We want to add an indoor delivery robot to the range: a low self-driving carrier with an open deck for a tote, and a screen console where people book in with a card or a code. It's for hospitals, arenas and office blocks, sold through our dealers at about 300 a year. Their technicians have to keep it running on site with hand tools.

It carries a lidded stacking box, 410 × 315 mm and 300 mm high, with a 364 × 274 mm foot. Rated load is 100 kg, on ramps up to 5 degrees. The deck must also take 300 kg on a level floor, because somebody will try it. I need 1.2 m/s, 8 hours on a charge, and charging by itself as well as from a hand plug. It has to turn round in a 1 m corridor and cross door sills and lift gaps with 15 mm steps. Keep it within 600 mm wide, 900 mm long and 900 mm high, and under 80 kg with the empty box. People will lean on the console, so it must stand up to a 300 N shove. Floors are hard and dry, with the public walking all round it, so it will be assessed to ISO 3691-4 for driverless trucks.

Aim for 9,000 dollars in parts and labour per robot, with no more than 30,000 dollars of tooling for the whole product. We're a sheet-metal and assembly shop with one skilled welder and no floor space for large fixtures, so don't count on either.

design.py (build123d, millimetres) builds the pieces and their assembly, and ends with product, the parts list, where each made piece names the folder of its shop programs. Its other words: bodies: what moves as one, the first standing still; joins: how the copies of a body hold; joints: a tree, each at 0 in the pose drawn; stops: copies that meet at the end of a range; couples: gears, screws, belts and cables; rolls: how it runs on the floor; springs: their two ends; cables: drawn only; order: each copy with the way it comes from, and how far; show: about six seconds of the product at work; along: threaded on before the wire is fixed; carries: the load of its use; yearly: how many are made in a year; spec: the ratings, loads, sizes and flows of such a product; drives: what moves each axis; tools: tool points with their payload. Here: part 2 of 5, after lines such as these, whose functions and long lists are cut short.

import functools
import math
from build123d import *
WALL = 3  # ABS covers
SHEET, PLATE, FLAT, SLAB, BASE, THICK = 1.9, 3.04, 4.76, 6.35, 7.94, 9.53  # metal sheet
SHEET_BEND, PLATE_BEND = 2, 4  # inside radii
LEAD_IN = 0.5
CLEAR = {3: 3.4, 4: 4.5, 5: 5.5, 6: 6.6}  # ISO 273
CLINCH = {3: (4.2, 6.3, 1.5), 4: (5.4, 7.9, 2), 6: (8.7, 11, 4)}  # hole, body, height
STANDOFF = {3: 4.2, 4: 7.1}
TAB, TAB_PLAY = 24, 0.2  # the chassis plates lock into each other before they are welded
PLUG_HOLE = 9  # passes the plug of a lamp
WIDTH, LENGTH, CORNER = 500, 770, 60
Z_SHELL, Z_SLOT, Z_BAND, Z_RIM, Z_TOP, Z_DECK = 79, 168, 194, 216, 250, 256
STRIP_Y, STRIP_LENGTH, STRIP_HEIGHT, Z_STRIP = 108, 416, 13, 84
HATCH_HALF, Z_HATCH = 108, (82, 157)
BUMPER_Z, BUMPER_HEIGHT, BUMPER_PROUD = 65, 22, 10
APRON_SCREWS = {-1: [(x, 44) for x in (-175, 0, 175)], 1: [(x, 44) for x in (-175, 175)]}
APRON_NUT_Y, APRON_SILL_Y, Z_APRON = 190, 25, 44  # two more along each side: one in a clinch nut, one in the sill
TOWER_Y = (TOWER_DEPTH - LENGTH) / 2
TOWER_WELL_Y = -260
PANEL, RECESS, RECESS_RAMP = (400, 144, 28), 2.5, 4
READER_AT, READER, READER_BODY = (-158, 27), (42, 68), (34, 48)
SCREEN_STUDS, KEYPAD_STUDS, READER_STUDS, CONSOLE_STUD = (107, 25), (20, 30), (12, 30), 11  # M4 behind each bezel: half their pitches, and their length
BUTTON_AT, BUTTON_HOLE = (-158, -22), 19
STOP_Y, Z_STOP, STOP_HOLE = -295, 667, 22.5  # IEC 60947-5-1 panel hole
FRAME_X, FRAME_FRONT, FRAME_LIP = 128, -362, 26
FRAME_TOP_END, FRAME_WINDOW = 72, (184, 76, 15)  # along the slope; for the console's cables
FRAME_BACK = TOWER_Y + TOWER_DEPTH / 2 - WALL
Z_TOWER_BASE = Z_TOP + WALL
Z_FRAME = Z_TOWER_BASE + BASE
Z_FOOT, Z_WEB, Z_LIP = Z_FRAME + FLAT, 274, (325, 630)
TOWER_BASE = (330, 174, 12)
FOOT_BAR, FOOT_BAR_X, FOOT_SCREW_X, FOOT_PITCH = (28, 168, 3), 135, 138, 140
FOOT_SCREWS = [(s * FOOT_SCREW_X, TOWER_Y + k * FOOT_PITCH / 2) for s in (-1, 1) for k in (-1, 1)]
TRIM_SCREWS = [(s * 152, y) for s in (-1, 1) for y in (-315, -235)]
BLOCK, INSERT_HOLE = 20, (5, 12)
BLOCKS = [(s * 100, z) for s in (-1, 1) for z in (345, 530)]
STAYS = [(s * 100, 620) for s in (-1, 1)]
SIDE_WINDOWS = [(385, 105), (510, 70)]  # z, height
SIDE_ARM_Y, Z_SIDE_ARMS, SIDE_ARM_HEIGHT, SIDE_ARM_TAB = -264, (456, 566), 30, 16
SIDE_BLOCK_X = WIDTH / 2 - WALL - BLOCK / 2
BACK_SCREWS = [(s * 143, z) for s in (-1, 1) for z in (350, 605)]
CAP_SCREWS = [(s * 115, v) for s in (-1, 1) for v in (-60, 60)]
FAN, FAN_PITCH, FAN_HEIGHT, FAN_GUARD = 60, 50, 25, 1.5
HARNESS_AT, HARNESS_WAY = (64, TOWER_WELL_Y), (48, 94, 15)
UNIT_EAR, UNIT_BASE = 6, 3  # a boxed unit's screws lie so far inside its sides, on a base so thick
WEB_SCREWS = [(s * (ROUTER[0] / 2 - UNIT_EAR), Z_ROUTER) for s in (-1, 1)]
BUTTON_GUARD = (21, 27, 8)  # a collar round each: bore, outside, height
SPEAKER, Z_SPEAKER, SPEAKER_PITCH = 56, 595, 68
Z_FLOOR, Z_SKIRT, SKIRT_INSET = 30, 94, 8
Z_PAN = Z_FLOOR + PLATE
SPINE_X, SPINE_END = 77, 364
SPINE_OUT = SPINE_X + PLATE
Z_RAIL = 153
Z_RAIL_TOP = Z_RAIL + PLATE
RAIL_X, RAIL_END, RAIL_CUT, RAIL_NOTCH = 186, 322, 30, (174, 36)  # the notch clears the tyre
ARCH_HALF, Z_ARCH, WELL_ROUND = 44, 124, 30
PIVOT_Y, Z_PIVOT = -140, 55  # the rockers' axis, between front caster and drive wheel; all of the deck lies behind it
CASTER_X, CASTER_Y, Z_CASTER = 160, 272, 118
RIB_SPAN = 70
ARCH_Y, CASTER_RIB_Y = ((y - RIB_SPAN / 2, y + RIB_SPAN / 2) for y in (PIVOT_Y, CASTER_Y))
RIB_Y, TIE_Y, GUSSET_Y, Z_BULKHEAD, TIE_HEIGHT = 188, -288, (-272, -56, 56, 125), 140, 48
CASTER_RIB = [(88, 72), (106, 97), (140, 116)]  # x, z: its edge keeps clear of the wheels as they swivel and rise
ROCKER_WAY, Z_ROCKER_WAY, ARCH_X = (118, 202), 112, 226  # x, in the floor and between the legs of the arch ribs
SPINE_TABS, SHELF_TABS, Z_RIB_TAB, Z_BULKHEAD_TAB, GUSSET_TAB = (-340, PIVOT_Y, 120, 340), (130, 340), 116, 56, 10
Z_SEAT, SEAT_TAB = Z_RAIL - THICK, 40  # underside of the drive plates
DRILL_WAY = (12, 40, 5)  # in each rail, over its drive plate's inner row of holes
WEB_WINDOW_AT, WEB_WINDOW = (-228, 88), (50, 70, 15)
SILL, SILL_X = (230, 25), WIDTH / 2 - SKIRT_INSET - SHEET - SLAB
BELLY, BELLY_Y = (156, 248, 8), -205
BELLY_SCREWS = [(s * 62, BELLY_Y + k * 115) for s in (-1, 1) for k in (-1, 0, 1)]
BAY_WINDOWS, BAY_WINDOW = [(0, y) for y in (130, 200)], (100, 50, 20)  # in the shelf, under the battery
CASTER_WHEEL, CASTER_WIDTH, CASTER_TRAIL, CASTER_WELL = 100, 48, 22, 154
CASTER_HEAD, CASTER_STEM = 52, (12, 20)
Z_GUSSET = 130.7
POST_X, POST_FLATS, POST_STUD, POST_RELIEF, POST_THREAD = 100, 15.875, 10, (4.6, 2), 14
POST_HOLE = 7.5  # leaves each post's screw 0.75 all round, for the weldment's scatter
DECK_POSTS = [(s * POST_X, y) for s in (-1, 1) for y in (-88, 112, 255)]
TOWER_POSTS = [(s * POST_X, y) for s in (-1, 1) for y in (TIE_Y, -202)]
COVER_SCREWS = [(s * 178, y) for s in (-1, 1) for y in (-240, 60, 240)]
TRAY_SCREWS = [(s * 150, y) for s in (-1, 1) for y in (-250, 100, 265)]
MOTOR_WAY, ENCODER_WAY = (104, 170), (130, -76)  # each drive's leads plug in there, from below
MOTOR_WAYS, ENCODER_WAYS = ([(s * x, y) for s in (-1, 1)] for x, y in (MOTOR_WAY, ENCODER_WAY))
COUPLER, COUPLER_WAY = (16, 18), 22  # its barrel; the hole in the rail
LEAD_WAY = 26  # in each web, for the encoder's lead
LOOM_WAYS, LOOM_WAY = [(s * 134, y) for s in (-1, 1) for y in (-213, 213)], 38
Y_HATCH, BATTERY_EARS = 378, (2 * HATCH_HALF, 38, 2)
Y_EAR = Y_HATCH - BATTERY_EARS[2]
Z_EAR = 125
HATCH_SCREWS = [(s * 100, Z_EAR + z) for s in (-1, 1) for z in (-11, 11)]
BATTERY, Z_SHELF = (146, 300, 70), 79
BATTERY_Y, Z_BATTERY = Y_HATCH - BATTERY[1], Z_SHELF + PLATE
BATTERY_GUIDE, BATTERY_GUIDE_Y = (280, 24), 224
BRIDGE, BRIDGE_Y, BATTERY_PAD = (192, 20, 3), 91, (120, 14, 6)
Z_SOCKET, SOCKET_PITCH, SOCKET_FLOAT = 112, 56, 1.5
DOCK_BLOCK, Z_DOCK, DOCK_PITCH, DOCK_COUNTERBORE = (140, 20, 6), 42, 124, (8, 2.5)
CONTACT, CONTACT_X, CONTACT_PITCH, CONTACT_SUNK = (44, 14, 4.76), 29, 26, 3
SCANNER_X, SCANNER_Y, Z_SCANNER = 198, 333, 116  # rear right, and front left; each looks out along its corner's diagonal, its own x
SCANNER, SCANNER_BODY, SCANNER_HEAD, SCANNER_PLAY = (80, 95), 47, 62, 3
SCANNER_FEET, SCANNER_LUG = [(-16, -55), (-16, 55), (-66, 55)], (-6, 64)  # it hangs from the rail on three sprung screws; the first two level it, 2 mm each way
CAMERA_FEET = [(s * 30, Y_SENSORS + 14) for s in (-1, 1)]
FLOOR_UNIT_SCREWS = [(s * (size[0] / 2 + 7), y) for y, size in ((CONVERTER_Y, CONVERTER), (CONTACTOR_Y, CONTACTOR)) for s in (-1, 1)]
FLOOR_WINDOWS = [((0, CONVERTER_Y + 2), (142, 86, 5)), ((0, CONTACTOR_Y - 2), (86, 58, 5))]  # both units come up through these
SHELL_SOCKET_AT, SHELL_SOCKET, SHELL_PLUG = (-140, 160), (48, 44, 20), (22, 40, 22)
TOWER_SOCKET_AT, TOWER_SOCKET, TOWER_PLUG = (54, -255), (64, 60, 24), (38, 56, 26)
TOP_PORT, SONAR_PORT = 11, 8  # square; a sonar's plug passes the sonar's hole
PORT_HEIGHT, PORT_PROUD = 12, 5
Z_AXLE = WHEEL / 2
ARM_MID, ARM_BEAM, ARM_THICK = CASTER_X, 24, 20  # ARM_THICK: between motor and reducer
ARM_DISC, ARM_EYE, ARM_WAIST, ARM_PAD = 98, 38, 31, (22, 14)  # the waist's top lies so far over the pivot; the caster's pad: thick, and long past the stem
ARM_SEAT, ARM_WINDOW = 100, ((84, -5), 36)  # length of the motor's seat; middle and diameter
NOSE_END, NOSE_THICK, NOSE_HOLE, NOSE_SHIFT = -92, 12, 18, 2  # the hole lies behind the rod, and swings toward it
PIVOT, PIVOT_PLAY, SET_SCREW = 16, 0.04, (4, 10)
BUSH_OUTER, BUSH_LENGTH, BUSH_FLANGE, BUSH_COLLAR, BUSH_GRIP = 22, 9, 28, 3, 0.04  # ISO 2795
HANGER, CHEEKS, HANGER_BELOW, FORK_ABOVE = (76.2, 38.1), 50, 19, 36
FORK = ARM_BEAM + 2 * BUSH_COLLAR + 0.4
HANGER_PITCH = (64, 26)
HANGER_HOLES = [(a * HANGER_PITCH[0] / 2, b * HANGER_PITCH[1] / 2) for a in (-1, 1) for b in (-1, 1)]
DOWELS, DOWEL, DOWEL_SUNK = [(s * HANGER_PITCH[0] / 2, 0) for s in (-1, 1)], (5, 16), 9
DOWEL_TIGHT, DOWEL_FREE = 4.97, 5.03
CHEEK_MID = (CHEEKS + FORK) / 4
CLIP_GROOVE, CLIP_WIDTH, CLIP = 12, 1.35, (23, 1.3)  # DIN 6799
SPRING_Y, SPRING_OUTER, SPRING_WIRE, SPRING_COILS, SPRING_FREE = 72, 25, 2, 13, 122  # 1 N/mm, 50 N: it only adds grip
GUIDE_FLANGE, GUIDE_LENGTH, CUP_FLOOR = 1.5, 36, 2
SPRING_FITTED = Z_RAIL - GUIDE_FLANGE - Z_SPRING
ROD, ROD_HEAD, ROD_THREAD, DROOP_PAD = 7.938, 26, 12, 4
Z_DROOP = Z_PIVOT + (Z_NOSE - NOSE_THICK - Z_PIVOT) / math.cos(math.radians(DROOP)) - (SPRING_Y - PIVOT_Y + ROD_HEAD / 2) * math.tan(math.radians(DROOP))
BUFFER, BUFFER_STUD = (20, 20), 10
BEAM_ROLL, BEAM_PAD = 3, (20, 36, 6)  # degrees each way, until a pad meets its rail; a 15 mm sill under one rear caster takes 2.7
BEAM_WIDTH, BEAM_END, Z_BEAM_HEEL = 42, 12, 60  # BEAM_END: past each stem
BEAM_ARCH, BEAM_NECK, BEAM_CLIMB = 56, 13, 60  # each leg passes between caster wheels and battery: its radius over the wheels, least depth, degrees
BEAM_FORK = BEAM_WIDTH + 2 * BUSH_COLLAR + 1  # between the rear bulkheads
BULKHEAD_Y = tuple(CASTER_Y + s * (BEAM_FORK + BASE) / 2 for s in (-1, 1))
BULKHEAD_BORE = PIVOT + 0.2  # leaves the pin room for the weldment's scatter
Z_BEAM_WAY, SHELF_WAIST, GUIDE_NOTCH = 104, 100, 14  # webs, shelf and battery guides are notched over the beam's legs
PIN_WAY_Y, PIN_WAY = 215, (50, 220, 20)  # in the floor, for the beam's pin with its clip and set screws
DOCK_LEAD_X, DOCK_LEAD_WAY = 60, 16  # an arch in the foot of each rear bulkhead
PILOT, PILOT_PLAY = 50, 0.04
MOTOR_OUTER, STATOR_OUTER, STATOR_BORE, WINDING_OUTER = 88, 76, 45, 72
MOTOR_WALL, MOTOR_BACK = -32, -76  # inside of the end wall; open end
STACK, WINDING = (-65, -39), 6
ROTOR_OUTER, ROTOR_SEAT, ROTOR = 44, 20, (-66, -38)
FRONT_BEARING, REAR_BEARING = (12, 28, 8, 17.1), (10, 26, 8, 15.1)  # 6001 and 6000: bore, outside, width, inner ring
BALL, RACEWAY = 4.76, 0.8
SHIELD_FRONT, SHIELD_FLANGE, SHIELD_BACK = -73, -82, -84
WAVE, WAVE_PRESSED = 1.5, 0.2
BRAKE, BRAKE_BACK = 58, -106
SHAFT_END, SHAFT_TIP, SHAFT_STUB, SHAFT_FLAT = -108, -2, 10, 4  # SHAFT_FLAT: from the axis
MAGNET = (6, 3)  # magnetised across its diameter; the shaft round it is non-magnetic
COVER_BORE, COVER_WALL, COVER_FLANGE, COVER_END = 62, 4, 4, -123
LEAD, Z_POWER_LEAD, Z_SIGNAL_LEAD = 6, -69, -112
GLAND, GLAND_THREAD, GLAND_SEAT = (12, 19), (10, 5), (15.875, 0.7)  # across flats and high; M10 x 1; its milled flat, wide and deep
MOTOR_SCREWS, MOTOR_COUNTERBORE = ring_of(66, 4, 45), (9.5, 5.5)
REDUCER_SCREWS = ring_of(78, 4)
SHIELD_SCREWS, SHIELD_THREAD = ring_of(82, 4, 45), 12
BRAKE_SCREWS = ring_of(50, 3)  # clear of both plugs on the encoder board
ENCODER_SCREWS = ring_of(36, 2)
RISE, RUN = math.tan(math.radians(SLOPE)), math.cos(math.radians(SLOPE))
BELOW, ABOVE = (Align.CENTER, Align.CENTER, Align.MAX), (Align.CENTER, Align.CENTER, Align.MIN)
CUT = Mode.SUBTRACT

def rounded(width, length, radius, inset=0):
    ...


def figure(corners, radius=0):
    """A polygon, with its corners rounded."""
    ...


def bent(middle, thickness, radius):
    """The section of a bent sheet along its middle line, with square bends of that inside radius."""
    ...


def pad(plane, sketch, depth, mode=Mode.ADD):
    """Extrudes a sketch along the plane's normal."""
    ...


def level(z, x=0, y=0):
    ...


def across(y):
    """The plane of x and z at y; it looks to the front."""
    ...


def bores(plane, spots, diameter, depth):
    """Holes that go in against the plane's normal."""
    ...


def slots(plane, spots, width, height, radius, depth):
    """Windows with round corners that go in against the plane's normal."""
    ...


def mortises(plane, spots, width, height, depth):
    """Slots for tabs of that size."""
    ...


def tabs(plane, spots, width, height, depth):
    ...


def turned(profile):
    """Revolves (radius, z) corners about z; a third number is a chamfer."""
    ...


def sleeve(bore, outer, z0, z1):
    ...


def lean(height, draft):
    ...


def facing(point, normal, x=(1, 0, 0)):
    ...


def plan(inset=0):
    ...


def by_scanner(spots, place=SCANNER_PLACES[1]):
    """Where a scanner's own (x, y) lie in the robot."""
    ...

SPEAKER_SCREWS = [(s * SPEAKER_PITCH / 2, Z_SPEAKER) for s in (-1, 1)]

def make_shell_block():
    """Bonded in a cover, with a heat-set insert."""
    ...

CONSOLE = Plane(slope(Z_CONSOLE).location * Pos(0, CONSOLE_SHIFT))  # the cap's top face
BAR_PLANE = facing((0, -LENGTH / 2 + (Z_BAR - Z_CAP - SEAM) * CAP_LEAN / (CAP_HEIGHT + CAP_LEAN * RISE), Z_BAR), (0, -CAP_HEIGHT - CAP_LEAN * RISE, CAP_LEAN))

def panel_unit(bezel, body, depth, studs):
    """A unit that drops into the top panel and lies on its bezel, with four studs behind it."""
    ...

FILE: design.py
def make_card_reader():
    with BuildPart() as reader:
        add(panel_unit(READER, READER_BODY, 14, READER_STUDS))
        slots(level(2), [(0, 0)], READER[0] - 10, READER[1] - 10, 4, 0.5)
    return reader.part


def make_panel_part(hole, depth, face):
    """A round switch or socket whose barrel is threaded; face: how far its middle stands out or lies back."""
    with BuildPart() as part:
        turned([(0, -depth), (hole / 2, -depth, 1), (hole / 2, 0), (hole / 2 + 2, 0), (hole / 2 + 2, 2, 0.8), (hole / 2 - 2, 2), (hole / 2 - 2, 2 + face), (0, 2 + face)])
    return part.part


def make_guarded_button():
    """It lies sunk in a collar, so that the load cannot press it."""
    with BuildPart() as button:
        add(make_panel_part(BUTTON_HOLE, 30, 0.6))
        sleeve(*BUTTON_GUARD[:2], 0, BUTTON_GUARD[2])
    return button.part


def make_panel_nut(thread):
    with BuildPart() as nut:
        with BuildSketch():
            RegularPolygon(thread / 2 + 2, 6, major_radius=False)
            Circle(thread / 2, mode=CUT)
        extrude(amount=-4)
    return nut.part


def make_stop_body():
    with BuildPart() as body:
        turned([(0, -38), (11, -38, 1), (11, 0), (15, 0), (15, 3, 1), (0, 3)])
    return body.part


def make_stop_head():
    with BuildPart() as head:
        turned([(0, 3), (9, 3), (9, 6), (16, 6), (16, 13), (0, 13)])
        fillet(head.edges().group_by(Axis.Z)[-1], 4)
    return head.part


# ======== Tower frame and its units


FAN_SCREWS = [(a * FAN_PITCH / 2, TOWER_WELL_Y + b * FAN_PITCH / 2) for a in (-1, 1) for b in (-1, 1)]
FRAME_TOP = CONSOLE.offset(-RECESS - WALL - BLOCK)


def make_tower_base():
    top = level(Z_FRAME)
    with BuildPart() as base:
        pad(level(Z_TOWER_BASE, 0, TOWER_Y), rounded(*TOWER_BASE), BASE)
        bores(top, TOWER_POSTS, POST_HOLE, BASE)
        bores(top, FOOT_SCREWS, 6, BASE)
        bores(top, TRIM_SCREWS + FAN_SCREWS, 4, BASE)
        for y, length in ((7, 54), (21, 34)):  # grille under the fan
            slots(top, [(0, TOWER_WELL_Y - y), (0, TOWER_WELL_Y + y)], length, 8, 3.5, BASE)
        slots(top, [HARNESS_AT], *HARNESS_WAY, BASE)
    return base.part


def under_top(y):
    """The point at y on the underside of the frame's top, as (y, z)."""
    middle = FRAME_TOP.offset(-SHEET).origin
    return y, middle.Z + (y - middle.Y) * RISE


def make_tower_frame():
    """One blank: a web behind the front shell, and two sides with lips for the rear shell."""
    t, bend = SHEET, SHEET + SHEET_BEND
    x, front, back = FRAME_X - t / 2, FRAME_FRONT + t / 2, FRAME_BACK - t / 2
    near, far, foot_end, top = FRAME_FRONT + bend, FRAME_BACK - bend, FRAME_BACK - 26, under_top(front)[1]
    with BuildPart() as side:
        outline = [(near + 6, Z_FOOT), (foot_end, Z_FOOT), (foot_end, Z_LIP[0] - 6), (far - 4, Z_LIP[0] - 6), (far, Z_LIP[0]), (far, Z_LIP[1]),
                   (far - 16, Z_LIP[1] + 12), under_top(FRAME_TOP.origin.Y + FRAME_TOP_END * RUN), under_top(near + 6), (near, top), (near, Z_WEB)]
        pad(Plane.YZ.offset(FRAME_X), figure(outline), -t)
        pad(level(Z_WEB), bent([(x - 10, front), (x, front), (x, front + 5)], t, SHEET_BEND), top - Z_WEB)
        pad(level(Z_LIP[0]), bent([(x, back - 8), (x, back), (FRAME_X + FRAME_LIP, back)], t, SHEET_BEND), Z_LIP[1] - Z_LIP[0])
        for z, height in SIDE_WINDOWS:
            slots(Plane.YZ.offset(FRAME_X), [(TOWER_Y + 5, z)], 110, height, 30, t)
        mortises(Plane.YZ.offset(FRAME_X), [(SIDE_ARM_Y + t / 2, z) for z in Z_SIDE_ARMS], t, SIDE_ARM_TAB, t)
        slots(Plane.YZ.offset(FRAME_X), [(STOP_Y + 10, Z_STOP - 4)], 60, 50, 15, t)
    with BuildPart() as frame:
        add([side.part, side.part.mirror(Plane.YZ)])
        pad(across(FRAME_FRONT), figure([(10 - x, Z_WEB), (x - 10, Z_WEB), (x - 10, top), (10 - x, top)]), -t)
        slots(across(FRAME_FRONT), [(0, 530), (0, 636)], 140, 66, 20, t)
        bores(across(FRAME_FRONT), BLOCKS + STAYS, CLEAR[4], t)
        bores(across(FRAME_FRONT), WEB_SCREWS, CLINCH[4][0], t)
        bores(across(FRAME_BACK - t), BACK_SCREWS, CLINCH[4][0], t)
    return frame.part


def make_frame_top():
    """Welded on web and sides, it keeps the frame square and carries the cap."""
    start = FRAME_TOP.to_local_coords(Vector(0, *under_top(FRAME_FRONT + SHEET / 2))).Y
    with BuildPart() as top:
        pad(level(0, 0, (start + FRAME_TOP_END) / 2), rounded(2 * FRAME_X, FRAME_TOP_END - start, 3), -SHEET)
        slots(Plane.XY, [(0, 0)], *FRAME_WINDOW, SHEET)
        bores(Plane.XY, CAP_SCREWS, CLEAR[4], SHEET)
    return top.part


def make_side_arm():
    """Tabbed and welded into a side of the frame, it holds a block on the front shell's side against a push or a pull."""
    end = SIDE_BLOCK_X + 7  # the seam strip passes it
    with BuildPart() as arm:
        with BuildSketch() as outline:
            with Locations((FRAME_X, 0)):
                Rectangle(end - FRAME_X, SIDE_ARM_HEIGHT, align=(Align.MIN, Align.CENTER))
            fillet(outline.vertices().group_by(Axis.X)[-1], 6)
        extrude(amount=SHEET)
        tabs(Plane.XY, [(FRAME_X - SHEET / 2, 0)], SHEET, SIDE_ARM_TAB, SHEET)
        bores(level(SHEET), [(SIDE_BLOCK_X, 0)], CLEAR[5], SHEET)
    return arm.part


STAY_LEAN = math.degrees(math.asin(BAR_PLANE.z_dir.Z))
STAY_LENGTH = FRAME_FRONT - BAR_PLANE.offset(-WALL).origin.Y - lean(STAYS[0][1] - BAR_PLANE.offset(-WALL).origin.Z, STAY_LEAN)


def make_cap_stay():
    """Bonded behind the cap's leaning front wall, and screwed to the web; its own y is down."""
    with BuildPart() as stay:
        add(make_shell_block())
        split(bisect_by=Plane((0, 0, -STAY_LENGTH), z_dir=(0, lean(1, STAY_LEAN), 1)), keep=Keep.TOP)
    return stay.part


def make_foot_bar():
    """A side of the frame stands on it, and is welded to it from end to end."""
    with BuildPart() as bar:
        pad(Plane.XY, rounded(*FOOT_BAR), FLAT)
        bores(level(FLAT), [(FOOT_SCREW_X - FOOT_BAR_X, s * FOOT_PITCH / 2) for s in (-1, 1)], CLEAR[6], FLAT)
    return bar.part


def make_fan():
    with BuildPart() as fan:
        pad(Plane.XY, rounded(FAN, FAN, 4), FAN_HEIGHT)
        bores(level(FAN_HEIGHT), [(0, 0)], FAN - 4, FAN_HEIGHT)
        bores(level(FAN_HEIGHT), [(x, y - TOWER_WELL_Y) for x, y in FAN_SCREWS], CLEAR[4], FAN_HEIGHT)
        Cylinder(13, FAN_HEIGHT - 2, align=ABOVE)
        with Locations((0, 0, FAN_HEIGHT - 4)):
            Box(FAN - 2, 4, 2, align=ABOVE)
        with Locations((0, 0, 10)), PolarLocations(19, 7):
            Box(16, 14, 1.2, rotation=(40, 0, 0))
    return fan.part


def make_fan_guard():
    with BuildPart() as guard:
        pad(Plane.XY, rounded(FAN, FAN, 4), FAN_GUARD)
        bores(level(FAN_GUARD), [(0, 0)], FAN - 4, FAN_GUARD)
        for outer in (16, 30, 44):
            sleeve(outer - 3, outer, 0, FAN_GUARD)
        Box(FAN, 2, FAN_GUARD, align=ABOVE)
        Box(2, FAN, FAN_GUARD, align=ABOVE)
        bores(level(FAN_GUARD), [(x, y - TOWER_WELL_Y) for x, y in FAN_SCREWS], CLEAR[4], FAN_GUARD)
    return guard.part


def make_cased_unit(size, fins=0, ports=(), tops=(), top=TOP_PORT):
    """A bought box that stands on z = 0, with a notch for an M4 screw in each side; ports: (x, end, width) of the keyed sockets in its ends, tops: (x, y) of those on top."""
    with BuildPart() as unit:
        pad(Plane.XY, rounded(size[0], size[1], 3), size[2])
        if fins:
            with Locations((0, 0, size[2])), GridLocations((size[0] - 12) / fins, 0, fins, 1):
                Box(5, size[1], 8, align=BELOW, mode=CUT)
        for x, end, width in ports:
            with Locations((x, end * size[1] / 2, PORT_HEIGHT)):
                Box(width, 2 * PORT_PROUD, 10)
        for x, y in tops:
            with Locations((x, y, size[2])):
                Box(top, top, PORT_PROUD, align=ABOVE)
        slots(level(size[2]), [(s * size[0] / 2, 0) for s in (-1, 1)], 4 * UNIT_EAR, 13, 4, size[2] - UNIT_BASE)
        bores(level(UNIT_BASE), [(s * (size[0] / 2 - UNIT_EAR), 0) for s in (-1, 1)], CLEAR[4], UNIT_BASE)
    return unit.part


def latching_plug(size):
    with BuildPart() as plug:
        pad(Plane.XY, rounded(size[0], size[1], 5), size[2])
        fillet(plug.edges().group_by(Axis.Z)[-1], 2)
    return plug.part


def make_tower_plug():
    """Latched on its socket, it takes all of the tower's leads; it is reached through the deck's opening."""
    return latching_plug(TOWER_PLUG)


def make_shell_plug():
    """Likewise for the lower shell's leads: key switch, charging socket and lamps."""
    return latching_plug(SHELL_PLUG)


def make_speaker():
    with BuildPart() as speaker:
        turned([(0, -8), (SPEAKER / 2 - 5, 0), (SPEAKER / 2, 0), (SPEAKER / 2, -6), (16, -16), (16, -26), (0, -26)])
        for s in (-1, 1):
            pad(Plane.XY, Pos(s * (SPEAKER_PITCH / 2 - 2), 0) * rounded(16, 12, 4), -6)
        bores(Plane.XY, [(x, 0) for x, z in SPEAKER_SCREWS], 3, 6)
    return speaker.part


def make_antenna():
    with BuildPart() as antenna:
        pad(Plane.XY, rounded(22, 100, 3), 3)
    return antenna.part


# ======== Chassis: laser-cut S355, welded and powder coated


CASTERS = [(a * CASTER_X, b * CASTER_Y) for b in (-1, 1) for a in (-1, 1)]


def drive_well(side):
    """The opening that a rocker comes up through, with its drive and its caster; well rounded at the strip between both, which is in tension."""
    near, far = ROCKER_WAY
    half = [(42, 50), (92, 50), (92, RIB_Y - 8), (180, RIB_Y - 8), (180, 78), (ARCH_X, 78), (ARCH_X, -78), (far, -78), (far, -CASTER_Y), (near, -CASTER_Y), (near, -66), (42, -66)]
    with BuildSketch() as well:
        add(figure([(side * x, y) for x, y in half]))
        inmost, *others = well.vertices().group_by(Axis((0, 0, 0), (side, 0, 0)))
        corners = [Vector(v) for group in others for v in group]
        fillet(inmost, WELL_ROUND)
        fillet([v for v in well.vertices() if Vector(v) in corners], 6)
        with Locations((side * CASTER_X, 2 - CASTER_Y)):  # the caster swings back with the rocker
            SlotCenterToCenter(4, CASTER_WELL, rotation=90)
    return well.sketch


def floor_part(end):
    """The floor before (-1) or behind (1) the gap that the caster beam comes up through."""
    top = level(Z_PAN)
    with BuildPart() as floor:
        pad(level(Z_FLOOR), plan(SKIRT_INSET + SHEET), PLATE)
        bores(top, CASTERS[2:], CASTER_WELL, PLATE)
        mortises(top, [(s * (SPINE_X + PLATE / 2), y) for s in (-1, 1) for y in SPINE_TABS], PLATE, TAB, PLATE)
        for side in (-1, 1):
            pad(top, drive_well(side), -PLATE, CUT)
        slots(top, [(0, PIN_WAY_Y)], *PIN_WAY, PLATE)
        for at, size in FLOOR_WINDOWS:
            slots(top, [at], *size, PLATE)
        bores(top, BELLY_SCREWS + CAMERA_FEET, CLINCH[4][0], PLATE)
        split(bisect_by=facing((0, CASTER_Y + end * BEAM_FORK / 2, 0), (0, end, 0)), keep=Keep.TOP)
    return floor.part


def make_floor_plate():
    return floor_part(-1)


def make_tail_plate():
    return floor_part(1)


def make_belly_plate():
    """Carries converter and contactor, takes their heat, and comes off from below."""
    with BuildPart() as plate:
        pad(level(Z_FLOOR, 0, BELLY_Y), rounded(*BELLY), -PLATE)
        bores(level(Z_FLOOR), BELLY_SCREWS, CLEAR[4], PLATE)
        bores(level(Z_FLOOR), FLOOR_UNIT_SCREWS, CLINCH[4][0], PLATE)
    return plate.part


def flat_bar(size, thickness):
    """It stands on its long edge, y = 0."""
    with BuildPart() as bar:
        pad(level(-thickness / 2, 0, size[1] / 2), rounded(*size, 2), thickness)
    return bar.part


def make_sill():
    """Spans a wheel's well, backs the skirt and its seam, and takes a screw of each bumper."""
    with BuildPart() as sill:
        add(flat_bar(SILL, SLAB))
        bores(level(SLAB / 2), [(s * APRON_SILL_Y, Z_APRON - Z_PAN) for s in (-1, 1)], 4, SLAB)
    return sill.part


def make_battery_guide():
    """Leaves the pack 1 mm each side, less than its socket floats."""
    with BuildPart() as guide:
        add(flat_bar(BATTERY_GUIDE, PLATE))
        slots(level(PLATE / 2), [(CASTER_Y - BATTERY_GUIDE_Y, 0)], BEAM_FORK, 2 * GUIDE_NOTCH, 4, PLATE)
    return guide.part


def make_battery_bridge():
    """Welded across both rails, it holds the pack's front end down with its pad."""
    with BuildPart() as bridge:
        pad(Plane.XY, rounded(*BRIDGE), PLATE)
    return bridge.part


def rail_outline(side):
    """A right-hand rail. It is notched over the tyre, and at one end it forks round a scanner."""
    inner, (notch, half), (tip, wide) = SPINE_X + 14, RAIL_NOTCH, SCANNER_LUG
    (ax, ay), (bx, by) = by_scanner([(tip, -wide), (tip, wide)])
    plain = [(inner, -RAIL_END), (RAIL_X - RAIL_CUT, -RAIL_END), (RAIL_X, RAIL_CUT - RAIL_END)]
    middle = [(RAIL_X, -half - 12), (notch, -half), (notch, half), (RAIL_X, half + 12)]
    fork = [(RAIL_X, ay - ax + RAIL_X), (ax, ay), (bx, by), (bx - by + RAIL_END, RAIL_END), (inner, RAIL_END)]
    with BuildSketch() as outline:
        add(figure([(x, side * y) for x, y in plain + middle + fork]))
        with Locations((SCANNER_X, side * SCANNER_Y)):
            RectangleRounded(*[SCANNER[0] + 2 * SCANNER_PLAY] * 2, 6, rotation=45, mode=CUT)
    return outline.sketch


def spine(side):
    """A web with arches over motor and caster beam, a rail along its top, an ear for battery and hatch, tabs into the floor and slots for the cross members."""
    bend, mid = PLATE + PLATE_BEND, SPINE_X + PLATE / 2
    top, ear = Z_RAIL_TOP - bend, (Z_EAR - BATTERY_EARS[1] / 2, Z_EAR + BATTERY_EARS[1] / 2)
    web, rail = Plane.YZ.offset(SPINE_OUT), level(Z_RAIL_TOP)
    right = lambda spots: [p for p in spots if p[0] > 0]
    with BuildPart() as part:
        pad(web, figure([(-SPINE_END, Z_PAN), (SPINE_END, Z_PAN), (SPINE_END, ear[0] - 6), (Y_EAR - bend, ear[0]), (Y_EAR - bend, ear[1]), (RAIL_END + 6, ear[1]),
                         (RAIL_END, top), (-RAIL_END, top), (-RAIL_END - 6, ear[1]), (-SPINE_END, ear[1])]), -PLATE)
        tabs(level(Z_FLOOR), [(mid, y) for y in SPINE_TABS], PLATE, TAB, PLATE)
        pad(across(RAIL_END), bent([(mid, top - 2), (mid, Z_RAIL + PLATE / 2), (SPINE_X + 14, Z_RAIL + PLATE / 2)], PLATE, PLATE_BEND), 2 * RAIL_END)
        extrude(level(Z_RAIL) * rail_outline(side), amount=PLATE, dir=(0, 0, 1))
        pad(level(ear[0]), bent([(mid, Y_EAR - bend - 2), (mid, Y_EAR - PLATE / 2), (HATCH_HALF, Y_EAR - PLATE / 2)], PLATE, PLATE_BEND), ear[1] - ear[0])
        slots(web, [(0, Z_ARCH - 60)], 2 * ARCH_HALF, 120, ARCH_HALF - 4, PLATE)
        slots(web, [(CASTER_Y, 0)], BEAM_FORK, 2 * Z_BEAM_WAY, 8, PLATE)
        slots(web, [WEB_WINDOW_AT], *WEB_WINDOW, PLATE)
        bores(web, [(ENCODER_WAY[1], Z_AXLE)], LEAD_WAY, PLATE)
        mortises(web, [(y, Z_BULKHEAD_TAB) for y in ARCH_Y] + [(y, Z_RIB_TAB) for y in (TIE_Y, *ARCH_Y, RIB_Y, *CASTER_RIB_Y)], PLATE, TAB, PLATE)
        mortises(web, [(y, Z_GUSSET + GUSSET_TAB / 2) for y in GUSSET_Y], PLATE, GUSSET_TAB, PLATE)
        mortises(web, [(y, Z_SHELF + PLATE / 2) for y in SHELF_TABS], TAB, PLATE, PLATE)
        mortises(web, [(y, Z_BULKHEAD_TAB) for y in BULKHEAD_Y], BASE, TAB, PLATE)
        slots(rail, [(ARM_MID - HANGER_PITCH[0] / 2, PIVOT_Y)], *DRILL_WAY, PLATE)
        bores(rail, right(DECK_POSTS + TOWER_POSTS) + [(ARM_MID, 0)], CLINCH[6][0], PLATE)
        bores(rail, right(COVER_SCREWS + TRAY_SCREWS), STANDOFF[4], PLATE)
        bores(rail, [(ARM_MID, SPRING_Y)], CLEAR[5], PLATE)
        bores(rail, [(x, side * y) for x, y in by_scanner(SCANNER_FEET)], CLEAR[4], PLATE)
        bores(rail, right(MOTOR_WAYS + ENCODER_WAYS), COUPLER_WAY, PLATE)
        bores(rail, right(LOOM_WAYS), LOOM_WAY, PLATE)
        bores(across(Y_EAR - PLATE), right(HATCH_SCREWS), CLINCH[4][0], PLATE)
        if side < 0:
            mirror(about=Plane.YZ, mode=Mode.REPLACE)
    return part.part


def make_left_spine():
    return spine(-1)


def make_right_spine():
    return spine(1)


def rib_blank(*outer):
    """Stands on the floor under a rail, with a tab through the web; its own y is up."""
    pad(Plane.XY, figure([(SPINE_OUT + 6, Z_PAN), *outer, (SPINE_OUT + 6, Z_RAIL), (SPINE_OUT, Z_RAIL - 6), (SPINE_OUT, Z_PAN + 6)]), PLATE)
    tabs(Plane.XY, [(SPINE_X + PLATE / 2, Z_RIB_TAB)], PLATE, TAB, PLATE)

def make_rib():
    with BuildPart() as rib:
        rib_blank((RAIL_X, Z_PAN), (RAIL_X, Z_RAIL))
        slots(level(PLATE), [((SPINE_OUT + RAIL_X) / 2, (Z_PAN + Z_RAIL) / 2)], 56, 76, 20, PLATE)
    return rib.part


def make_arch_rib():
    """Straddles a rocker; a drive plate's tab lies in its notch."""
    with BuildPart() as rib:
        rib_blank((ARCH_X, Z_PAN), (ARCH_X, Z_ROCKER_WAY), (ROCKER_WAY[1], Z_RAIL))
        slots(level(PLATE), [(ARM_MID, 0)], ROCKER_WAY[1] - ROCKER_WAY[0] + 4, 2 * Z_ROCKER_WAY, 24, PLATE)
        with Locations((ARM_MID, Z_RAIL, 0)):
            Box(SEAT_TAB + TAB_PLAY, 2 * THICK, PLATE, align=ABOVE, mode=CUT)
    return rib.part


def make_caster_rib():
    """A bracket on each side of the caster beam's leg; it stiffens the rail under a deck post and over the beam's pad."""
    (foot, _), *_, (reach, _) = CASTER_RIB
    with BuildPart() as rib:
        rib_blank((foot, Z_PAN), *CASTER_RIB, (reach, Z_RAIL))
    return rib.part


def bulkhead_blank(top, thickness):
    """Ties both spines together, at a pair of ribs; its own y is up."""
    half = [(SPINE_X - 4, Z_PAN), (SPINE_X, Z_PAN + 4), (SPINE_X, top - 4), (SPINE_X - 4, top)]
    pad(Plane.XY, figure(half + [(-x, y) for x, y in half[::-1]]), thickness)
    tabs(Plane.XY, [(s * (SPINE_X + PLATE / 2), Z_BULKHEAD_TAB) for s in (-1, 1)], PLATE, TAB, thickness)


def make_front_bulkhead():
    window = (110, 80)
    with BuildPart() as plate:
        bulkhead_blank(Z_BULKHEAD, PLATE)
        slots(level(PLATE), [(0, Z_PAN + 6 + window[1] / 2)], *window, 12, PLATE)
    return plate.part


BULKHEAD_PIN = (0, Z_PIVOT - (BULKHEAD_BORE - PIVOT + PIVOT_PLAY) / 2)  # load and set screw hold the pin against the top of its hole


def make_rear_bulkhead():
    """One cheek of the caster beam's fork. Both are welded on a mandrel with a spacer, and no bead lies between them."""
    with BuildPart() as plate:
        bulkhead_blank(Z_SHELF, BASE)
        bores(level(BASE), [BULKHEAD_PIN], BULKHEAD_BORE, BASE)
        chamfer(plate.edges().filter_by(GeomType.CIRCLE), LEAD_IN)
        bores(across(Z_PAN), [(0, BASE / 2)], SET_SCREW[0], Z_PIVOT - Z_PAN)
        slots(level(BASE), [(s * DOCK_LEAD_X, Z_PAN) for s in (-1, 1)], DOCK_LEAD_WAY, 2 * DOCK_LEAD_WAY, 6, BASE)
    return plate.part


def make_cross_tie():
    """Ties both spines together under the tower's front posts; its own y is up."""
    with BuildPart() as tie:
        pad(level(0, 0, Z_RIB_TAB), rounded(2 * SPINE_X, TIE_HEIGHT, 2), PLATE)
        tabs(Plane.XY, [(s * (SPINE_X + PLATE / 2), Z_RIB_TAB) for s in (-1, 1)], PLATE, TAB, PLATE)
        slots(level(PLATE), [(0, Z_RIB_TAB)], 40, 20, 8, PLATE)
    return tie.part


def make_drive_plate():
    """The hanger's seat, welded between two arch ribs and under the rail; its origin lies over the pivot."""
    with BuildPart() as plate:
        pad(Plane.XY, rounded(ROCKER_WAY[1] - ROCKER_WAY[0], RIB_SPAN - PLATE, 4), THICK)
        tabs(Plane.XY, [(0, s * RIB_SPAN / 2) for s in (-1, 1)], SEAT_TAB, PLATE, THICK)
        bores(level(THICK), HANGER_HOLES, 6, THICK)
        bores(level(THICK), DOWELS, DOWEL_FREE, THICK)
    return plate.part


def make_gusset():
    """A knee between web and rail, beside a post or the arch. Its own y is up."""
    with BuildPart() as gusset:
        pad(Plane.XY, figure([(SPINE_OUT, Z_GUSSET), (POST_X + 16, Z_GUSSET), (POST_X + 40, Z_RAIL - 6), (POST_X + 40, Z_RAIL), (SPINE_OUT + 6, Z_RAIL), (SPINE_OUT, Z_RAIL - 6)]), PLATE)
        tabs(Plane.XY, [(SPINE_X + PLATE / 2, Z_GUSSET + GUSSET_TAB / 2)], PLATE, GUSSET_TAB, PLATE)
    return gusset.part


SOCKET_SCREWS = [(s * SOCKET_PITCH / 2, Z_SOCKET) for s in (-1, 1)]


def make_battery_shelf():
    y, z = BATTERY_Y - PLATE / 2, Z_SHELF + PLATE / 2
    with BuildPart() as shelf:
        pad(Plane.YZ.offset(-SPINE_X), bent([(y, Z_SOCKET + 18), (y, z), (SPINE_END, z)], PLATE, PLATE_BEND), 2 * SPINE_X)
        tabs(level(Z_SHELF), [(s * (SPINE_X + PLATE / 2), y) for s in (-1, 1) for y in SHELF_TABS], PLATE, TAB, PLATE)
        slots(level(Z_BATTERY), BAY_WINDOWS, *BAY_WINDOW, PLATE)
        slots(level(Z_BATTERY), [(s * SPINE_X, CASTER_Y) for s in (-1, 1)], 2 * SPINE_X - SHELF_WAIST, BEAM_FORK, 4, PLATE)
        slots(across(BATTERY_Y - PLATE), [(0, Z_SOCKET)], 38, 18, 3, PLATE)
        bores(across(BATTERY_Y - PLATE), SOCKET_SCREWS, CLINCH[4][0], PLATE)
    return shelf.part


DOCK_SCREWS = [(s * DOCK_PITCH / 2, Z_DOCK) for s in (-1, 1)]
BUMPER_LEAD, STRIP_LEAD = {-1: 60, 1: -100}, STRIP_Y + 50  # where their leads pass the skirt
BUMPER_HOLE = 16.5  # passes the bumper's plug


def skirt(end):
    x, y = WIDTH / 2 - SKIRT_INSET - SHEET / 2, end * (LENGTH / 2 - SKIRT_INSET - SHEET / 2)
    with BuildPart() as half:
        pad(level(Z_FLOOR), bent([(-x, 0), (-x, y), (x, y), (x, 0)], SHEET, CORNER - SKIRT_INSET - SHEET), Z_SKIRT - Z_FLOOR)
        bores(across(y - SHEET), [(BUMPER_LEAD[end], BUMPER_Z)], BUMPER_HOLE, 2 * SHEET)
        bores(across(y - SHEET), APRON_SCREWS[end], CLINCH[4][0], 2 * SHEET)
        bores(Plane.YZ.offset(WIDTH), [(end * APRON_NUT_Y, Z_APRON)], CLINCH[4][0], 2 * WIDTH)
        bores(Plane.YZ.offset(WIDTH), [(end * APRON_SILL_Y, Z_APRON)], CLEAR[4], 2 * WIDTH)
    return half.part


def make_front_skirt():
    return skirt(-1)


def make_rear_skirt():
    inside = across(LENGTH / 2 - SKIRT_INSET - SHEET)
    with BuildPart() as half:
        add(skirt(1))
        slots(inside, [(0, Z_HATCH[0] + 20)], 2 * HATCH_HALF + 2, 40 + 2, 4, SHEET)
        slots(inside, [(s * CONTACT_X, Z_DOCK) for s in (-1, 1)], CONTACT_PITCH + 16, 14, 5, SHEET)
        bores(inside, DOCK_SCREWS, CLINCH[4][0], SHEET)
        bores(Plane.YZ.offset(WIDTH), [(STRIP_LEAD, Z_STRIP)], PLUG_HOLE, 2 * WIDTH)
    return half.part


def post(top):
    """A hexagon pillar with an M6 stud below and an M6 hole above."""
    with BuildPart() as pillar:
        with BuildSketch():
            RegularPolygon(POST_FLATS / 2, 6, major_radius=False)
        extrude(amount=top - Z_RAIL_TOP)
        turned([(0, -POST_STUD), (3, -POST_STUD, 0.7), (3, -POST_RELIEF[1]), (POST_RELIEF[0] / 2, -POST_RELIEF[1]), (POST_RELIEF[0] / 2, 0), (0, 0)])
        bores(level(top - Z_RAIL_TOP), [(0, 0)], 6, POST_THREAD)
    return pillar.part


def make_deck_post():
    return post(Z_DECK)


def make_tower_post():
    return post(Z_TOWER_BASE)


# ======== Casters: twin-wheel stem casters

Z_RACE = Z_CASTER - 7


def make_caster_plate():
    """The upper race, with its stem and two spanner flats."""
    stem, head = CASTER_STEM[0] / 2, CASTER_HEAD / 2
    with BuildPart() as plate:
        turned([(0, Z_CASTER + CASTER_STEM[1]), (stem, Z_CASTER + CASTER_STEM[1], 1), (stem, Z_CASTER), (head, Z_CASTER, LEAD_IN), (head, Z_RACE, 1), (6, Z_RACE), (6, Z_RACE - 4.1), (9, Z_RACE - 4.1), (9, Z_RACE - 7), (0, Z_RACE - 7)])
        with Locations((0, 0, Z_CASTER)), GridLocations(CASTER_HEAD, 0, 2, 1):
            Box(6, CASTER_HEAD, 5, align=BELOW, mode=CUT)
    return plate.part


def make_caster_fork():
    crown, axle, head = Z_RACE - 9, CASTER_WHEEL / 2, CASTER_HEAD / 2
    with BuildPart() as fork:
        turned([(0, crown), (head - 4, crown), (head, crown + 4), (head, Z_RACE - 0.1), (0, Z_RACE - 0.1)])
        pad(Plane.YZ.offset(-6), figure([(-20, crown + 1), (CASTER_TRAIL - 12, axle - 12), (CASTER_TRAIL + 13, axle - 12), (CASTER_TRAIL + 13, axle + 12), (21, crown + 1)]), 12)
        bores(level(Z_RACE), [(0, 0)], 12.1, 4)
        bores(level(Z_RACE - 4), [(0, 0)], 18.4, 3.2)
        bores(Plane.YZ.offset(6), [(CASTER_TRAIL, axle)], 12.1, 12)
    return fork.part


def make_caster_wheels():
    r, w = CASTER_WHEEL / 2, CASTER_WIDTH / 2
    half = [(0, w), (10, w), (12, w - 4), (r - 10, w - 4), (r - 8, w), (r, w, 2.5), (r, 7, 1.5), (10, 7), (10, 6.1), (6, 6.1)]
    with BuildPart() as wheels:
        turned(half + [(p[0], -p[1], *p[2:]) for p in half[::-1]])
    return wheels.part


# ======== Suspension


ARM_PIVOT, ARM_STEM, ARM_ROD = (-PIVOT_Y, Z_PIVOT - Z_AXLE), (CASTER_Y, Z_CASTER - Z_AXLE), -SPRING_Y - NOSE_SHIFT  # from the wheel's axis: to the front, and up


def arm_outline():
    """The drive's disc with the spring's nose, a beam to the pivot's eye, and a leg that climbs at 45 degrees over the caster's wheels to its pad."""
    (px, py), (sx, sy), disc, eye = ARM_PIVOT, ARM_STEM, ARM_DISC / 2, ARM_EYE / 2
    waist, top, end = py + ARM_WAIST, sy + ARM_PAD[0], sx + ARM_PAD[1]
    heel, toe = (px + eye * math.tan(math.radians(22.5)), py - eye), (px - eye, py - eye)
    knee, rises = (heel[0] + sy - heel[1], sy), [(px + eye, waist), (px - eye, waist)]

    def tangent(point, side):
        angle = math.atan2(point[1], point[0]) + side * math.acos(disc / math.hypot(*point))
        return disc * math.cos(angle), disc * math.sin(angle)

    with BuildSketch() as outline:
        Circle(disc)
        add(figure([(0, 0), tangent(toe, -1), toe, heel, knee, (end, sy), (end, top), (px + eye + top - waist, top), *rises, tangent(rises[1], 1)]))
        with Locations((NOSE_END / 2, 0)):
            Rectangle(-NOSE_END, NOSE_THICK)
        for corner, radius in ((heel, eye), (toe, eye), (knee, 12), (rises[0], 12), (rises[1], 12), ((px + eye + top - waist, top), 20), ((-disc, NOSE_THICK / 2), 10), ((-disc, -NOSE_THICK / 2), 10)):
            fillet(outline.vertices().sort_by_distance(corner)[0], radius)
    return outline.sketch


def make_swing_arm():
    """Its own x runs to the front and its y up. Both faces are alike, so that it serves both sides."""
    face, seat = level(ARM_BEAM / 2), level(ARM_THICK / 2)
    with BuildPart() as arm:
        extrude(arm_outline(), amount=ARM_BEAM / 2, both=True)
        with Locations((0, 0, ARM_THICK / 2), (0, 0, -ARM_THICK / 2 - ARM_BEAM)):
            Box(ARM_SEAT, 2 * ARM_DISC, ARM_BEAM, align=ABOVE, mode=CUT)
        bores(face, [(0, 0)], PILOT, ARM_BEAM)
        bores(face, [ARM_PIVOT], BUSH_OUTER, ARM_BEAM)
        chamfer(arm.edges().filter_by(GeomType.CIRCLE).filter_by(lambda e: e.is_closed), LEAD_IN)
        bores(face, [ARM_WINDOW[0]], ARM_WINDOW[1], ARM_BEAM)
        bores(seat, REDUCER_SCREWS, 6, ARM_THICK)
        bores(seat, MOTOR_SCREWS, CLEAR[5], ARM_THICK)
        for plane in (seat, level(MOTOR_COUNTERBORE[1] - ARM_THICK / 2)):
            bores(plane, MOTOR_SCREWS, *MOTOR_COUNTERBORE)
        bores(across(-NOSE_THICK / 2), [(ARM_ROD, 0)], NOSE_HOLE, NOSE_THICK)
        bores(across(ARM_STEM[1]), [(CASTER_Y, 0)], CASTER_STEM[0], ARM_PAD[0])
    return arm.part


def make_pivot_bush():
    with BuildPart() as bush:
        seat = (BUSH_OUTER + BUSH_GRIP) / 2
        turned([(PIVOT / 2, -BUSH_LENGTH), (seat, -BUSH_LENGTH, LEAD_IN), (seat, 0), (BUSH_FLANGE / 2, 0), (BUSH_FLANGE / 2, BUSH_COLLAR), (PIVOT / 2, BUSH_COLLAR, LEAD_IN)])
    return bush.part


def make_hanger():
    """The fork that hangs an arm from its drive plate, on screws from below; the origin is the pivot."""
    top = Z_SEAT - Z_PIVOT
    with BuildPart() as hanger:
        with Locations((0, 0, top)):
            Box(*HANGER, top - FORK_ABOVE, align=BELOW)
        with Locations((0, 0, FORK_ABOVE)):
            Box(CHEEKS, HANGER[1], FORK_ABOVE + HANGER_BELOW, align=BELOW)
            Box(FORK, HANGER[1], top, align=BELOW, mode=CUT)
        bores(Plane.YZ.offset(HANGER[0]), [(0, 0)], PIVOT, 2 * HANGER[0])
        chamfer(hanger.edges().filter_by(GeomType.CIRCLE).filter_by(lambda e: abs(e.center().X) > CHEEK_MID), LEAD_IN)
        chamfer(hanger.edges().group_by(Axis.Z)[0].filter_by(Axis.Y).filter_by(lambda e: abs(e.center().X) < CHEEK_MID), 1)
        bores(level(top), HANGER_HOLES, CLEAR[6], top - FORK_ABOVE)
        bores(level(top), DOWELS, DOWEL_TIGHT, DOWEL_SUNK + 1)
        bores(Plane.XY, [(CHEEK_MID, 0)], 4, HANGER_BELOW)
    return hanger.part


PIN_HEAD, PIN_TIP = (20, 2.5), 3
PIN_GROOVE, BEAM_PIN_GROOVE = -CHEEKS - 0.3, -BEAM_FORK - 2 * BASE - 1


def headed_pin(z_groove):
    """Its head lies on z = 0."""
    r, groove, end = (PIVOT - PIVOT_PLAY) / 2, CLIP_GROOVE / 2, z_groove - CLIP_WIDTH - PIN_TIP
    with BuildPart() as pin:
        turned([(0, end), (r, end, 1), (r, z_groove - CLIP_WIDTH), (groove, z_groove - CLIP_WIDTH), (groove, z_groove), (r, z_groove),
                (r, 0), (PIN_HEAD[0] / 2, 0), (PIN_HEAD[0] / 2, PIN_HEAD[1], LEAD_IN), (0, PIN_HEAD[1])])
    return pin.part


def make_pivot_pin():
    return headed_pin(PIN_GROOVE)


def make_beam_pin():
    return headed_pin(BEAM_PIN_GROOVE)


BEAM_SEAT = Z_CASTER - Z_PIVOT  # over the pin
BEAM_TOP = BEAM_SEAT + ARM_PAD[0]
BEAM_STEMS = [(s * CASTER_X, 0) for s in (-1, 1)]
BEAM_PAD_X = (Z_RAIL - Z_PIVOT - (BEAM_TOP + BEAM_PAD[2]) * math.cos(math.radians(BEAM_ROLL))) / math.sin(math.radians(BEAM_ROLL)) - BEAM_PAD[0] / 2


def beam_outline():
    """From the pin's eye it runs out under the battery, and climbs over each caster's wheels to its seat."""
    eye, end, heel_y = ARM_EYE / 2, CASTER_X + BEAM_END, Z_BEAM_HEEL - Z_PIVOT
    axle = Vector(CASTER_X - CASTER_TRAIL, CASTER_WHEEL / 2 - Z_PIVOT)  # with the wheels swung inward

    def climb(radius, angle, y):
        """The point at y of a line that passes the axle at that radius and angle."""
        return Vector(axle.X - radius / math.sin(math.radians(angle)) + lean(y - axle.Y, 90 - angle), y)

    throat, crest = (climb(BEAM_ARCH + BEAM_NECK, BEAM_CLIMB, y) for y in (eye, BEAM_TOP))
    knee, haunch = climb(BEAM_ARCH, 45, BEAM_SEAT), axle + Vector(0, BEAM_ARCH).rotate(Axis.Z, 45)
    heel = Vector(axle.X - math.sqrt(BEAM_ARCH ** 2 - (heel_y - axle.Y) ** 2), heel_y)
    belly = heel.normalized().rotate(Axis.Z, -math.degrees(math.acos(eye / heel.length))) * eye
    with BuildSketch() as outline:
        with BuildLine():
            Polyline((0, -eye), (0, eye), throat, crest, (end, BEAM_TOP), (end, BEAM_SEAT), knee, haunch)
            RadiusArc(haunch, heel, -BEAM_ARCH)
            Line(heel, belly)
            RadiusArc(belly, (0, -eye), eye)
        make_face()
        for corner, radius in ((throat, 10), (crest, 8), (knee, 12), (heel, 6), ((end, BEAM_TOP), 2), ((end, BEAM_SEAT), 1)):
            fillet(outline.vertices().sort_by_distance(corner)[0], radius)
        mirror(about=Plane.YZ)
    return outline.sketch


def make_caster_beam():
    """Carries both rear casters, and shares the load between them. Its origin is the pin, and its own y is up."""
    with BuildPart() as beam:
        extrude(beam_outline(), amount=BEAM_WIDTH / 2, both=True)
        bores(level(BEAM_WIDTH / 2), [(0, 0)], BUSH_OUTER, BEAM_WIDTH)
        chamfer(beam.edges().filter_by(GeomType.CIRCLE).filter_by(lambda e: e.is_closed), LEAD_IN)
        bores(across(BEAM_SEAT), BEAM_STEMS, CASTER_STEM[0], ARM_PAD[0])
    return beam.part


def make_beam_pad():
    """Bonded on each leg of the caster beam, it ends the roll against the rail."""
    with BuildPart() as cushion:
        pad(Plane.XY, rounded(BEAM_PAD[0], BEAM_PAD[1], 3), BEAM_PAD[2])
    return cushion.part


def make_spring():
    with BuildPart() as spring:
        sleeve(SPRING_OUTER - 2 * SPRING_WIRE, SPRING_OUTER, 0, SPRING_FITTED)
    return spring.part


GUIDE_BORE, GUIDE_OUTER, GUIDE_HEAD = 8.2, SPRING_OUTER - 2 * SPRING_WIRE - 1, SPRING_OUTER + 1
CUP_BORE, CUP_INSIDE, CUP_OUTER, CUP_RIM, CUP_PILOT = 15, 29.5, 33, 5, 4  # the bore clears the rod by 0.4 with the buffer squeezed 5 mm


def make_spring_guide():
    with BuildPart() as guide:
        turned([(GUIDE_BORE / 2, -GUIDE_LENGTH), (GUIDE_OUTER / 2, -GUIDE_LENGTH, 0.8), (GUIDE_OUTER / 2, -GUIDE_FLANGE), (GUIDE_HEAD / 2, -GUIDE_FLANGE), (GUIDE_HEAD / 2, 0), (GUIDE_BORE / 2, 0)])
    return guide.part


def make_spring_cup():
    """Sits in the arm's nose, and holds the spring's foot."""
    pilot = NOSE_HOLE / 2 - 0.05
    with BuildPart() as cup:
        turned([(CUP_BORE / 2, -CUP_PILOT), (pilot, -CUP_PILOT, 0.3), (pilot, 0), (CUP_OUTER / 2, 0), (CUP_OUTER / 2, CUP_RIM), (CUP_INSIDE / 2, CUP_RIM), (CUP_INSIDE / 2, CUP_FLOOR), (CUP_BORE / 2, CUP_FLOOR)])
    return cup.part


ROD_LENGTH = Z_RAIL - Z_DROOP + DROOP_PAD


def make_spring_rod():
    with BuildPart() as rod:
        turned([(0, -ROD_LENGTH), (ROD / 2, -ROD_LENGTH, LEAD_IN), (ROD / 2, 0, LEAD_IN), (0, 0)])
        bores(Plane.XY, [(0, 0)], 5, ROD_THREAD)
        bores(level(ROD_THREAD - ROD_LENGTH), [(0, 0)], 5, ROD_THREAD)
    return rod.part


def make_droop_washer():
    """On the rod's end, it stops the arm when the wheel hangs."""
    with BuildPart() as washer:
        sleeve(CLEAR[5], ROD_HEAD, -PLATE, 0)
    return washer.part


def make_droop_pad():
    with BuildPart() as washer:
        sleeve(GUIDE_BORE, ROD_HEAD, 0, DROOP_PAD)
    return washer.part


def make_buffer():
    with BuildPart() as buffer:
        turned([(0, -BUFFER[1]), (BUFFER[0] / 2, -BUFFER[1], 2), (BUFFER[0] / 2, 0), (3, 0), (3, BUFFER_STUD, 0.6), (0, BUFFER_STUD)])
    return buffer.part


# ======== Geared wheel


POWER_SEAT = facing((0, MOTOR_OUTER / 2 - GLAND_SEAT[1], Z_POWER_LEAD), (0, 1, 0))  # the motor's lead leaves to the rear, the encoder's to the front
SIGNAL_SEAT = facing((0, GLAND_SEAT[1] - COVER_BORE / 2 - COVER_WALL, Z_SIGNAL_LEAD), (0, -1, 0))
FRONT_SEAT = MOTOR_WALL + FRONT_BEARING[2]
REAR_SEAT = SHIELD_FRONT - REAR_BEARING[2] - WAVE
SPIGOT = 4


def gland_seat(plane):
    """A flat across a round wall, with a thread for a gland."""
    with Locations(plane):
        Box(2 * GLAND_SEAT[0], GLAND_SEAT[0], GLAND_SEAT[1], align=ABOVE, mode=CUT)
    bores(plane, [(0, 0)], GLAND_THREAD[0], 6.5)


def make_motor_housing():
    face, pilot = -ARM_THICK, (PILOT - PILOT_PLAY) / 2
    with BuildPart() as housing:
        turned([(12, face + SPIGOT), (pilot, face + SPIGOT, LEAD_IN), (pilot, face), (MOTOR_OUTER / 2, face, LEAD_IN), (MOTOR_OUTER / 2, MOTOR_BACK, LEAD_IN), (STATOR_OUTER / 2, MOTOR_BACK, LEAD_IN),
                (STATOR_OUTER / 2, STACK[1]), (WINDING_OUTER / 2, STACK[1]), (WINDING_OUTER / 2, MOTOR_WALL), (FRONT_BEARING[1] / 2, MOTOR_WALL, LEAD_IN), (FRONT_BEARING[1] / 2, FRONT_SEAT), (12, FRONT_SEAT)])
        bores(level(face), MOTOR_SCREWS, 5, face - MOTOR_WALL)
        bores(level(MOTOR_BACK + SHIELD_THREAD), SHIELD_SCREWS, 3, SHIELD_THREAD)
        gland_seat(POWER_SEAT)
    return housing.part


def make_stator():
    """A frameless stator: the stack with its teeth, and the winding heads."""
    with BuildPart() as stator:
        turned([(STATOR_BORE / 2, STACK[0]), (STATOR_OUTER / 2 - 0.03, STACK[0], 0.3), (STATOR_OUTER / 2 - 0.03, STACK[1], 0.3), (STATOR_BORE / 2, STACK[1])])
        with Locations((0, 0, STACK[0])), PolarLocations(STATOR_BORE / 2, 12):
            Box(6, 2, STACK[1] - STACK[0], align=ABOVE, mode=CUT)
        for z0, z1 in ((STACK[0] - WINDING, STACK[0]), (STACK[1], STACK[1] + WINDING)):
            turned([(26, z0, 1.5), (WINDING_OUTER / 2 - 1.5, z0, 1.5), (WINDING_OUTER / 2 - 1.5, z1, 1.5), (26, z1, 1.5)])
    return stator.part


def make_rotor():
    with BuildPart() as rotor:
        turned([(ROTOR_SEAT / 2, ROTOR[0], LEAD_IN), (ROTOR_OUTER / 2, ROTOR[0]), (ROTOR_OUTER / 2, ROTOR[1]), (ROTOR_SEAT / 2, ROTOR[1], LEAD_IN)])
        with Locations((0, 0, ROTOR[0])), PolarLocations(ROTOR_OUTER / 2, 10):
            Box(5, 1.5, ROTOR[1] - ROTOR[0], align=ABOVE, mode=CUT)
    return rotor.part


SHAFT_FLATS = [(SHAFT_TIP - 15, SHAFT_TIP), (SHAFT_END, SHIELD_BACK - 1)]
STUB_START = FRONT_SEAT + 2
SEAT_GRIP = 0.008  # k5


def shaft_steps():
    """From the reducer's end: (diameter, z where it ends)."""
    return [(SHAFT_STUB - 0.04, STUB_START), (FRONT_BEARING[0] + SEAT_GRIP, MOTOR_WALL), (16, ROTOR[1] + 3), (24, ROTOR[1]), (ROTOR_SEAT - 0.04, ROTOR[0] - 2),
            (14, SHIELD_FRONT), (REAR_BEARING[0] + SEAT_GRIP, SHIELD_FRONT - REAR_BEARING[2] - 1), (SHAFT_STUB - 0.04, SHAFT_END)]


def make_rotor_shaft():
    profile, z = [(0, SHAFT_TIP)], SHAFT_TIP
    for diameter, end in shaft_steps():
        taper = 1 if end == SHAFT_END else 0  # leads the rear bearing onto its seat
        profile += [(diameter / 2, z, LEAD_IN) if z in (SHAFT_TIP, STUB_START) else (diameter / 2, z - taper), (diameter / 2, end, LEAD_IN) if end in (SHAFT_END, ROTOR[0] - 2) else (diameter / 2, end)]
        z = end
    with BuildPart() as shaft:
        turned(profile + [(0, SHAFT_END)])
        for z0, z1 in SHAFT_FLATS:
            with Locations((0, SHAFT_FLAT + 1, z0)):
                Box(SHAFT_STUB, 2, z1 - z0, align=ABOVE, mode=CUT)
        bores(level(SHAFT_END + MAGNET[1]), [(0, 0)], MAGNET[0] + 0.1, MAGNET[1])
    return shaft.part


def d_bore(z0, z1):
    """Takes the shaft's end with its flat."""
    with BuildSketch(level(z0)) as hole:
        Circle(SHAFT_STUB / 2)
        with Locations((0, SHAFT_FLAT + 1.02)):
            Rectangle(SHAFT_STUB, 2, mode=CUT)
    extrude(hole.sketch, amount=z1 - z0, mode=CUT)


def make_inner_ring(size):
    with BuildPart() as ring:
        turned([(size[0] / 2, 0, 0.3), (size[3] / 2, 0), (size[3] / 2, size[2]), (size[0] / 2, size[2], 0.3)])
        with Locations((0, 0, size[2] / 2)):
            Torus(size[3] / 2 + BALL / 2 - RACEWAY, BALL / 2 + 0.05, mode=CUT)
    return ring.part


def make_outer_ring(size):
    with BuildPart() as ring:
        turned([(size[3] / 2 + 0.05, 0.3), (size[1] / 2 - 2, 0.3), (size[1] / 2 - 2, 0), (size[1] / 2, 0, 0.3), (size[1] / 2, size[2], 0.3), (size[1] / 2 - 2, size[2]), (size[1] / 2 - 2, size[2] - 0.3), (size[3] / 2 + 0.05, size[2] - 0.3)])
        with Locations((0, 0, size[2] / 2)):
            Torus(size[3] / 2 + BALL / 2 - RACEWAY, BALL / 2)
    return ring.part


def make_wave_washer():
    """Three waves and a gap; it preloads both bearings."""
    thick, radius = 0.3, REAR_BEARING[1] / 2 - 1.1
    rise = (WAVE + WAVE_PRESSED - thick) / 2
    with BuildPart() as washer:
        sections = []
        for a in (math.radians(degrees) for degrees in range(30, 376, 15)):
            middle = (radius * math.cos(a), radius * math.sin(a), thick / 2 + rise * (1 + math.cos(3 * a)))
            sections.append(Plane(middle, (math.cos(a), math.sin(a), 0), (math.sin(a), -math.cos(a), 0)) * figure([(-0.9, -thick / 2), (0.9, -thick / 2), (0.9, thick / 2), (-0.9, thick / 2)]))
        loft(sections)
    return washer.part


def make_end_shield():
    inner, outer = (STATOR_OUTER - PILOT_PLAY) / 2, (COVER_BORE - PILOT_PLAY) / 2
    with BuildPart() as shield:
        turned([(REAR_BEARING[1] / 2, SHIELD_FRONT, LEAD_IN), (inner, SHIELD_FRONT, LEAD_IN), (inner, MOTOR_BACK), (MOTOR_OUTER / 2, MOTOR_BACK), (MOTOR_OUTER / 2, SHIELD_FLANGE), (outer, SHIELD_FLANGE),
                (outer, SHIELD_BACK, LEAD_IN), (10, SHIELD_BACK), (10, REAR_SEAT), (REAR_BEARING[1] / 2, REAR_SEAT)])
        bores(level(SHIELD_FRONT), SHIELD_SCREWS, CLEAR[3], SHIELD_FRONT - SHIELD_BACK)
        bores(level(SHIELD_FRONT), BRAKE_SCREWS, 3, SHIELD_FRONT - SHIELD_BACK)
    return shield.part


def make_brake_body():
    """Coil, springs, armature and friction plate."""
    with BuildPart() as brake:
        turned([(9, SHIELD_BACK), (BRAKE / 2, SHIELD_BACK), (BRAKE / 2, BRAKE_BACK, 1), (9, BRAKE_BACK), (9, SHIELD_BACK - 6.2), (21.5, SHIELD_BACK - 6.2), (21.5, SHIELD_BACK - 2.8), (9, SHIELD_BACK - 2.8)])
        bores(level(SHIELD_BACK), BRAKE_SCREWS, CLEAR[3], SHIELD_BACK - BRAKE_BACK)
        bores(level(BRAKE_BACK + 7), ENCODER_SCREWS, 3, 7)
    return brake.part


def make_brake_disc():
    with BuildPart() as disc:
        sleeve(0, 16, SHIELD_BACK - 12, SHIELD_BACK - 1.5)
        sleeve(0, 42, SHIELD_BACK - 6, SHIELD_BACK - 3)
        d_bore(SHIELD_BACK - 12, SHIELD_BACK)
    return disc.part
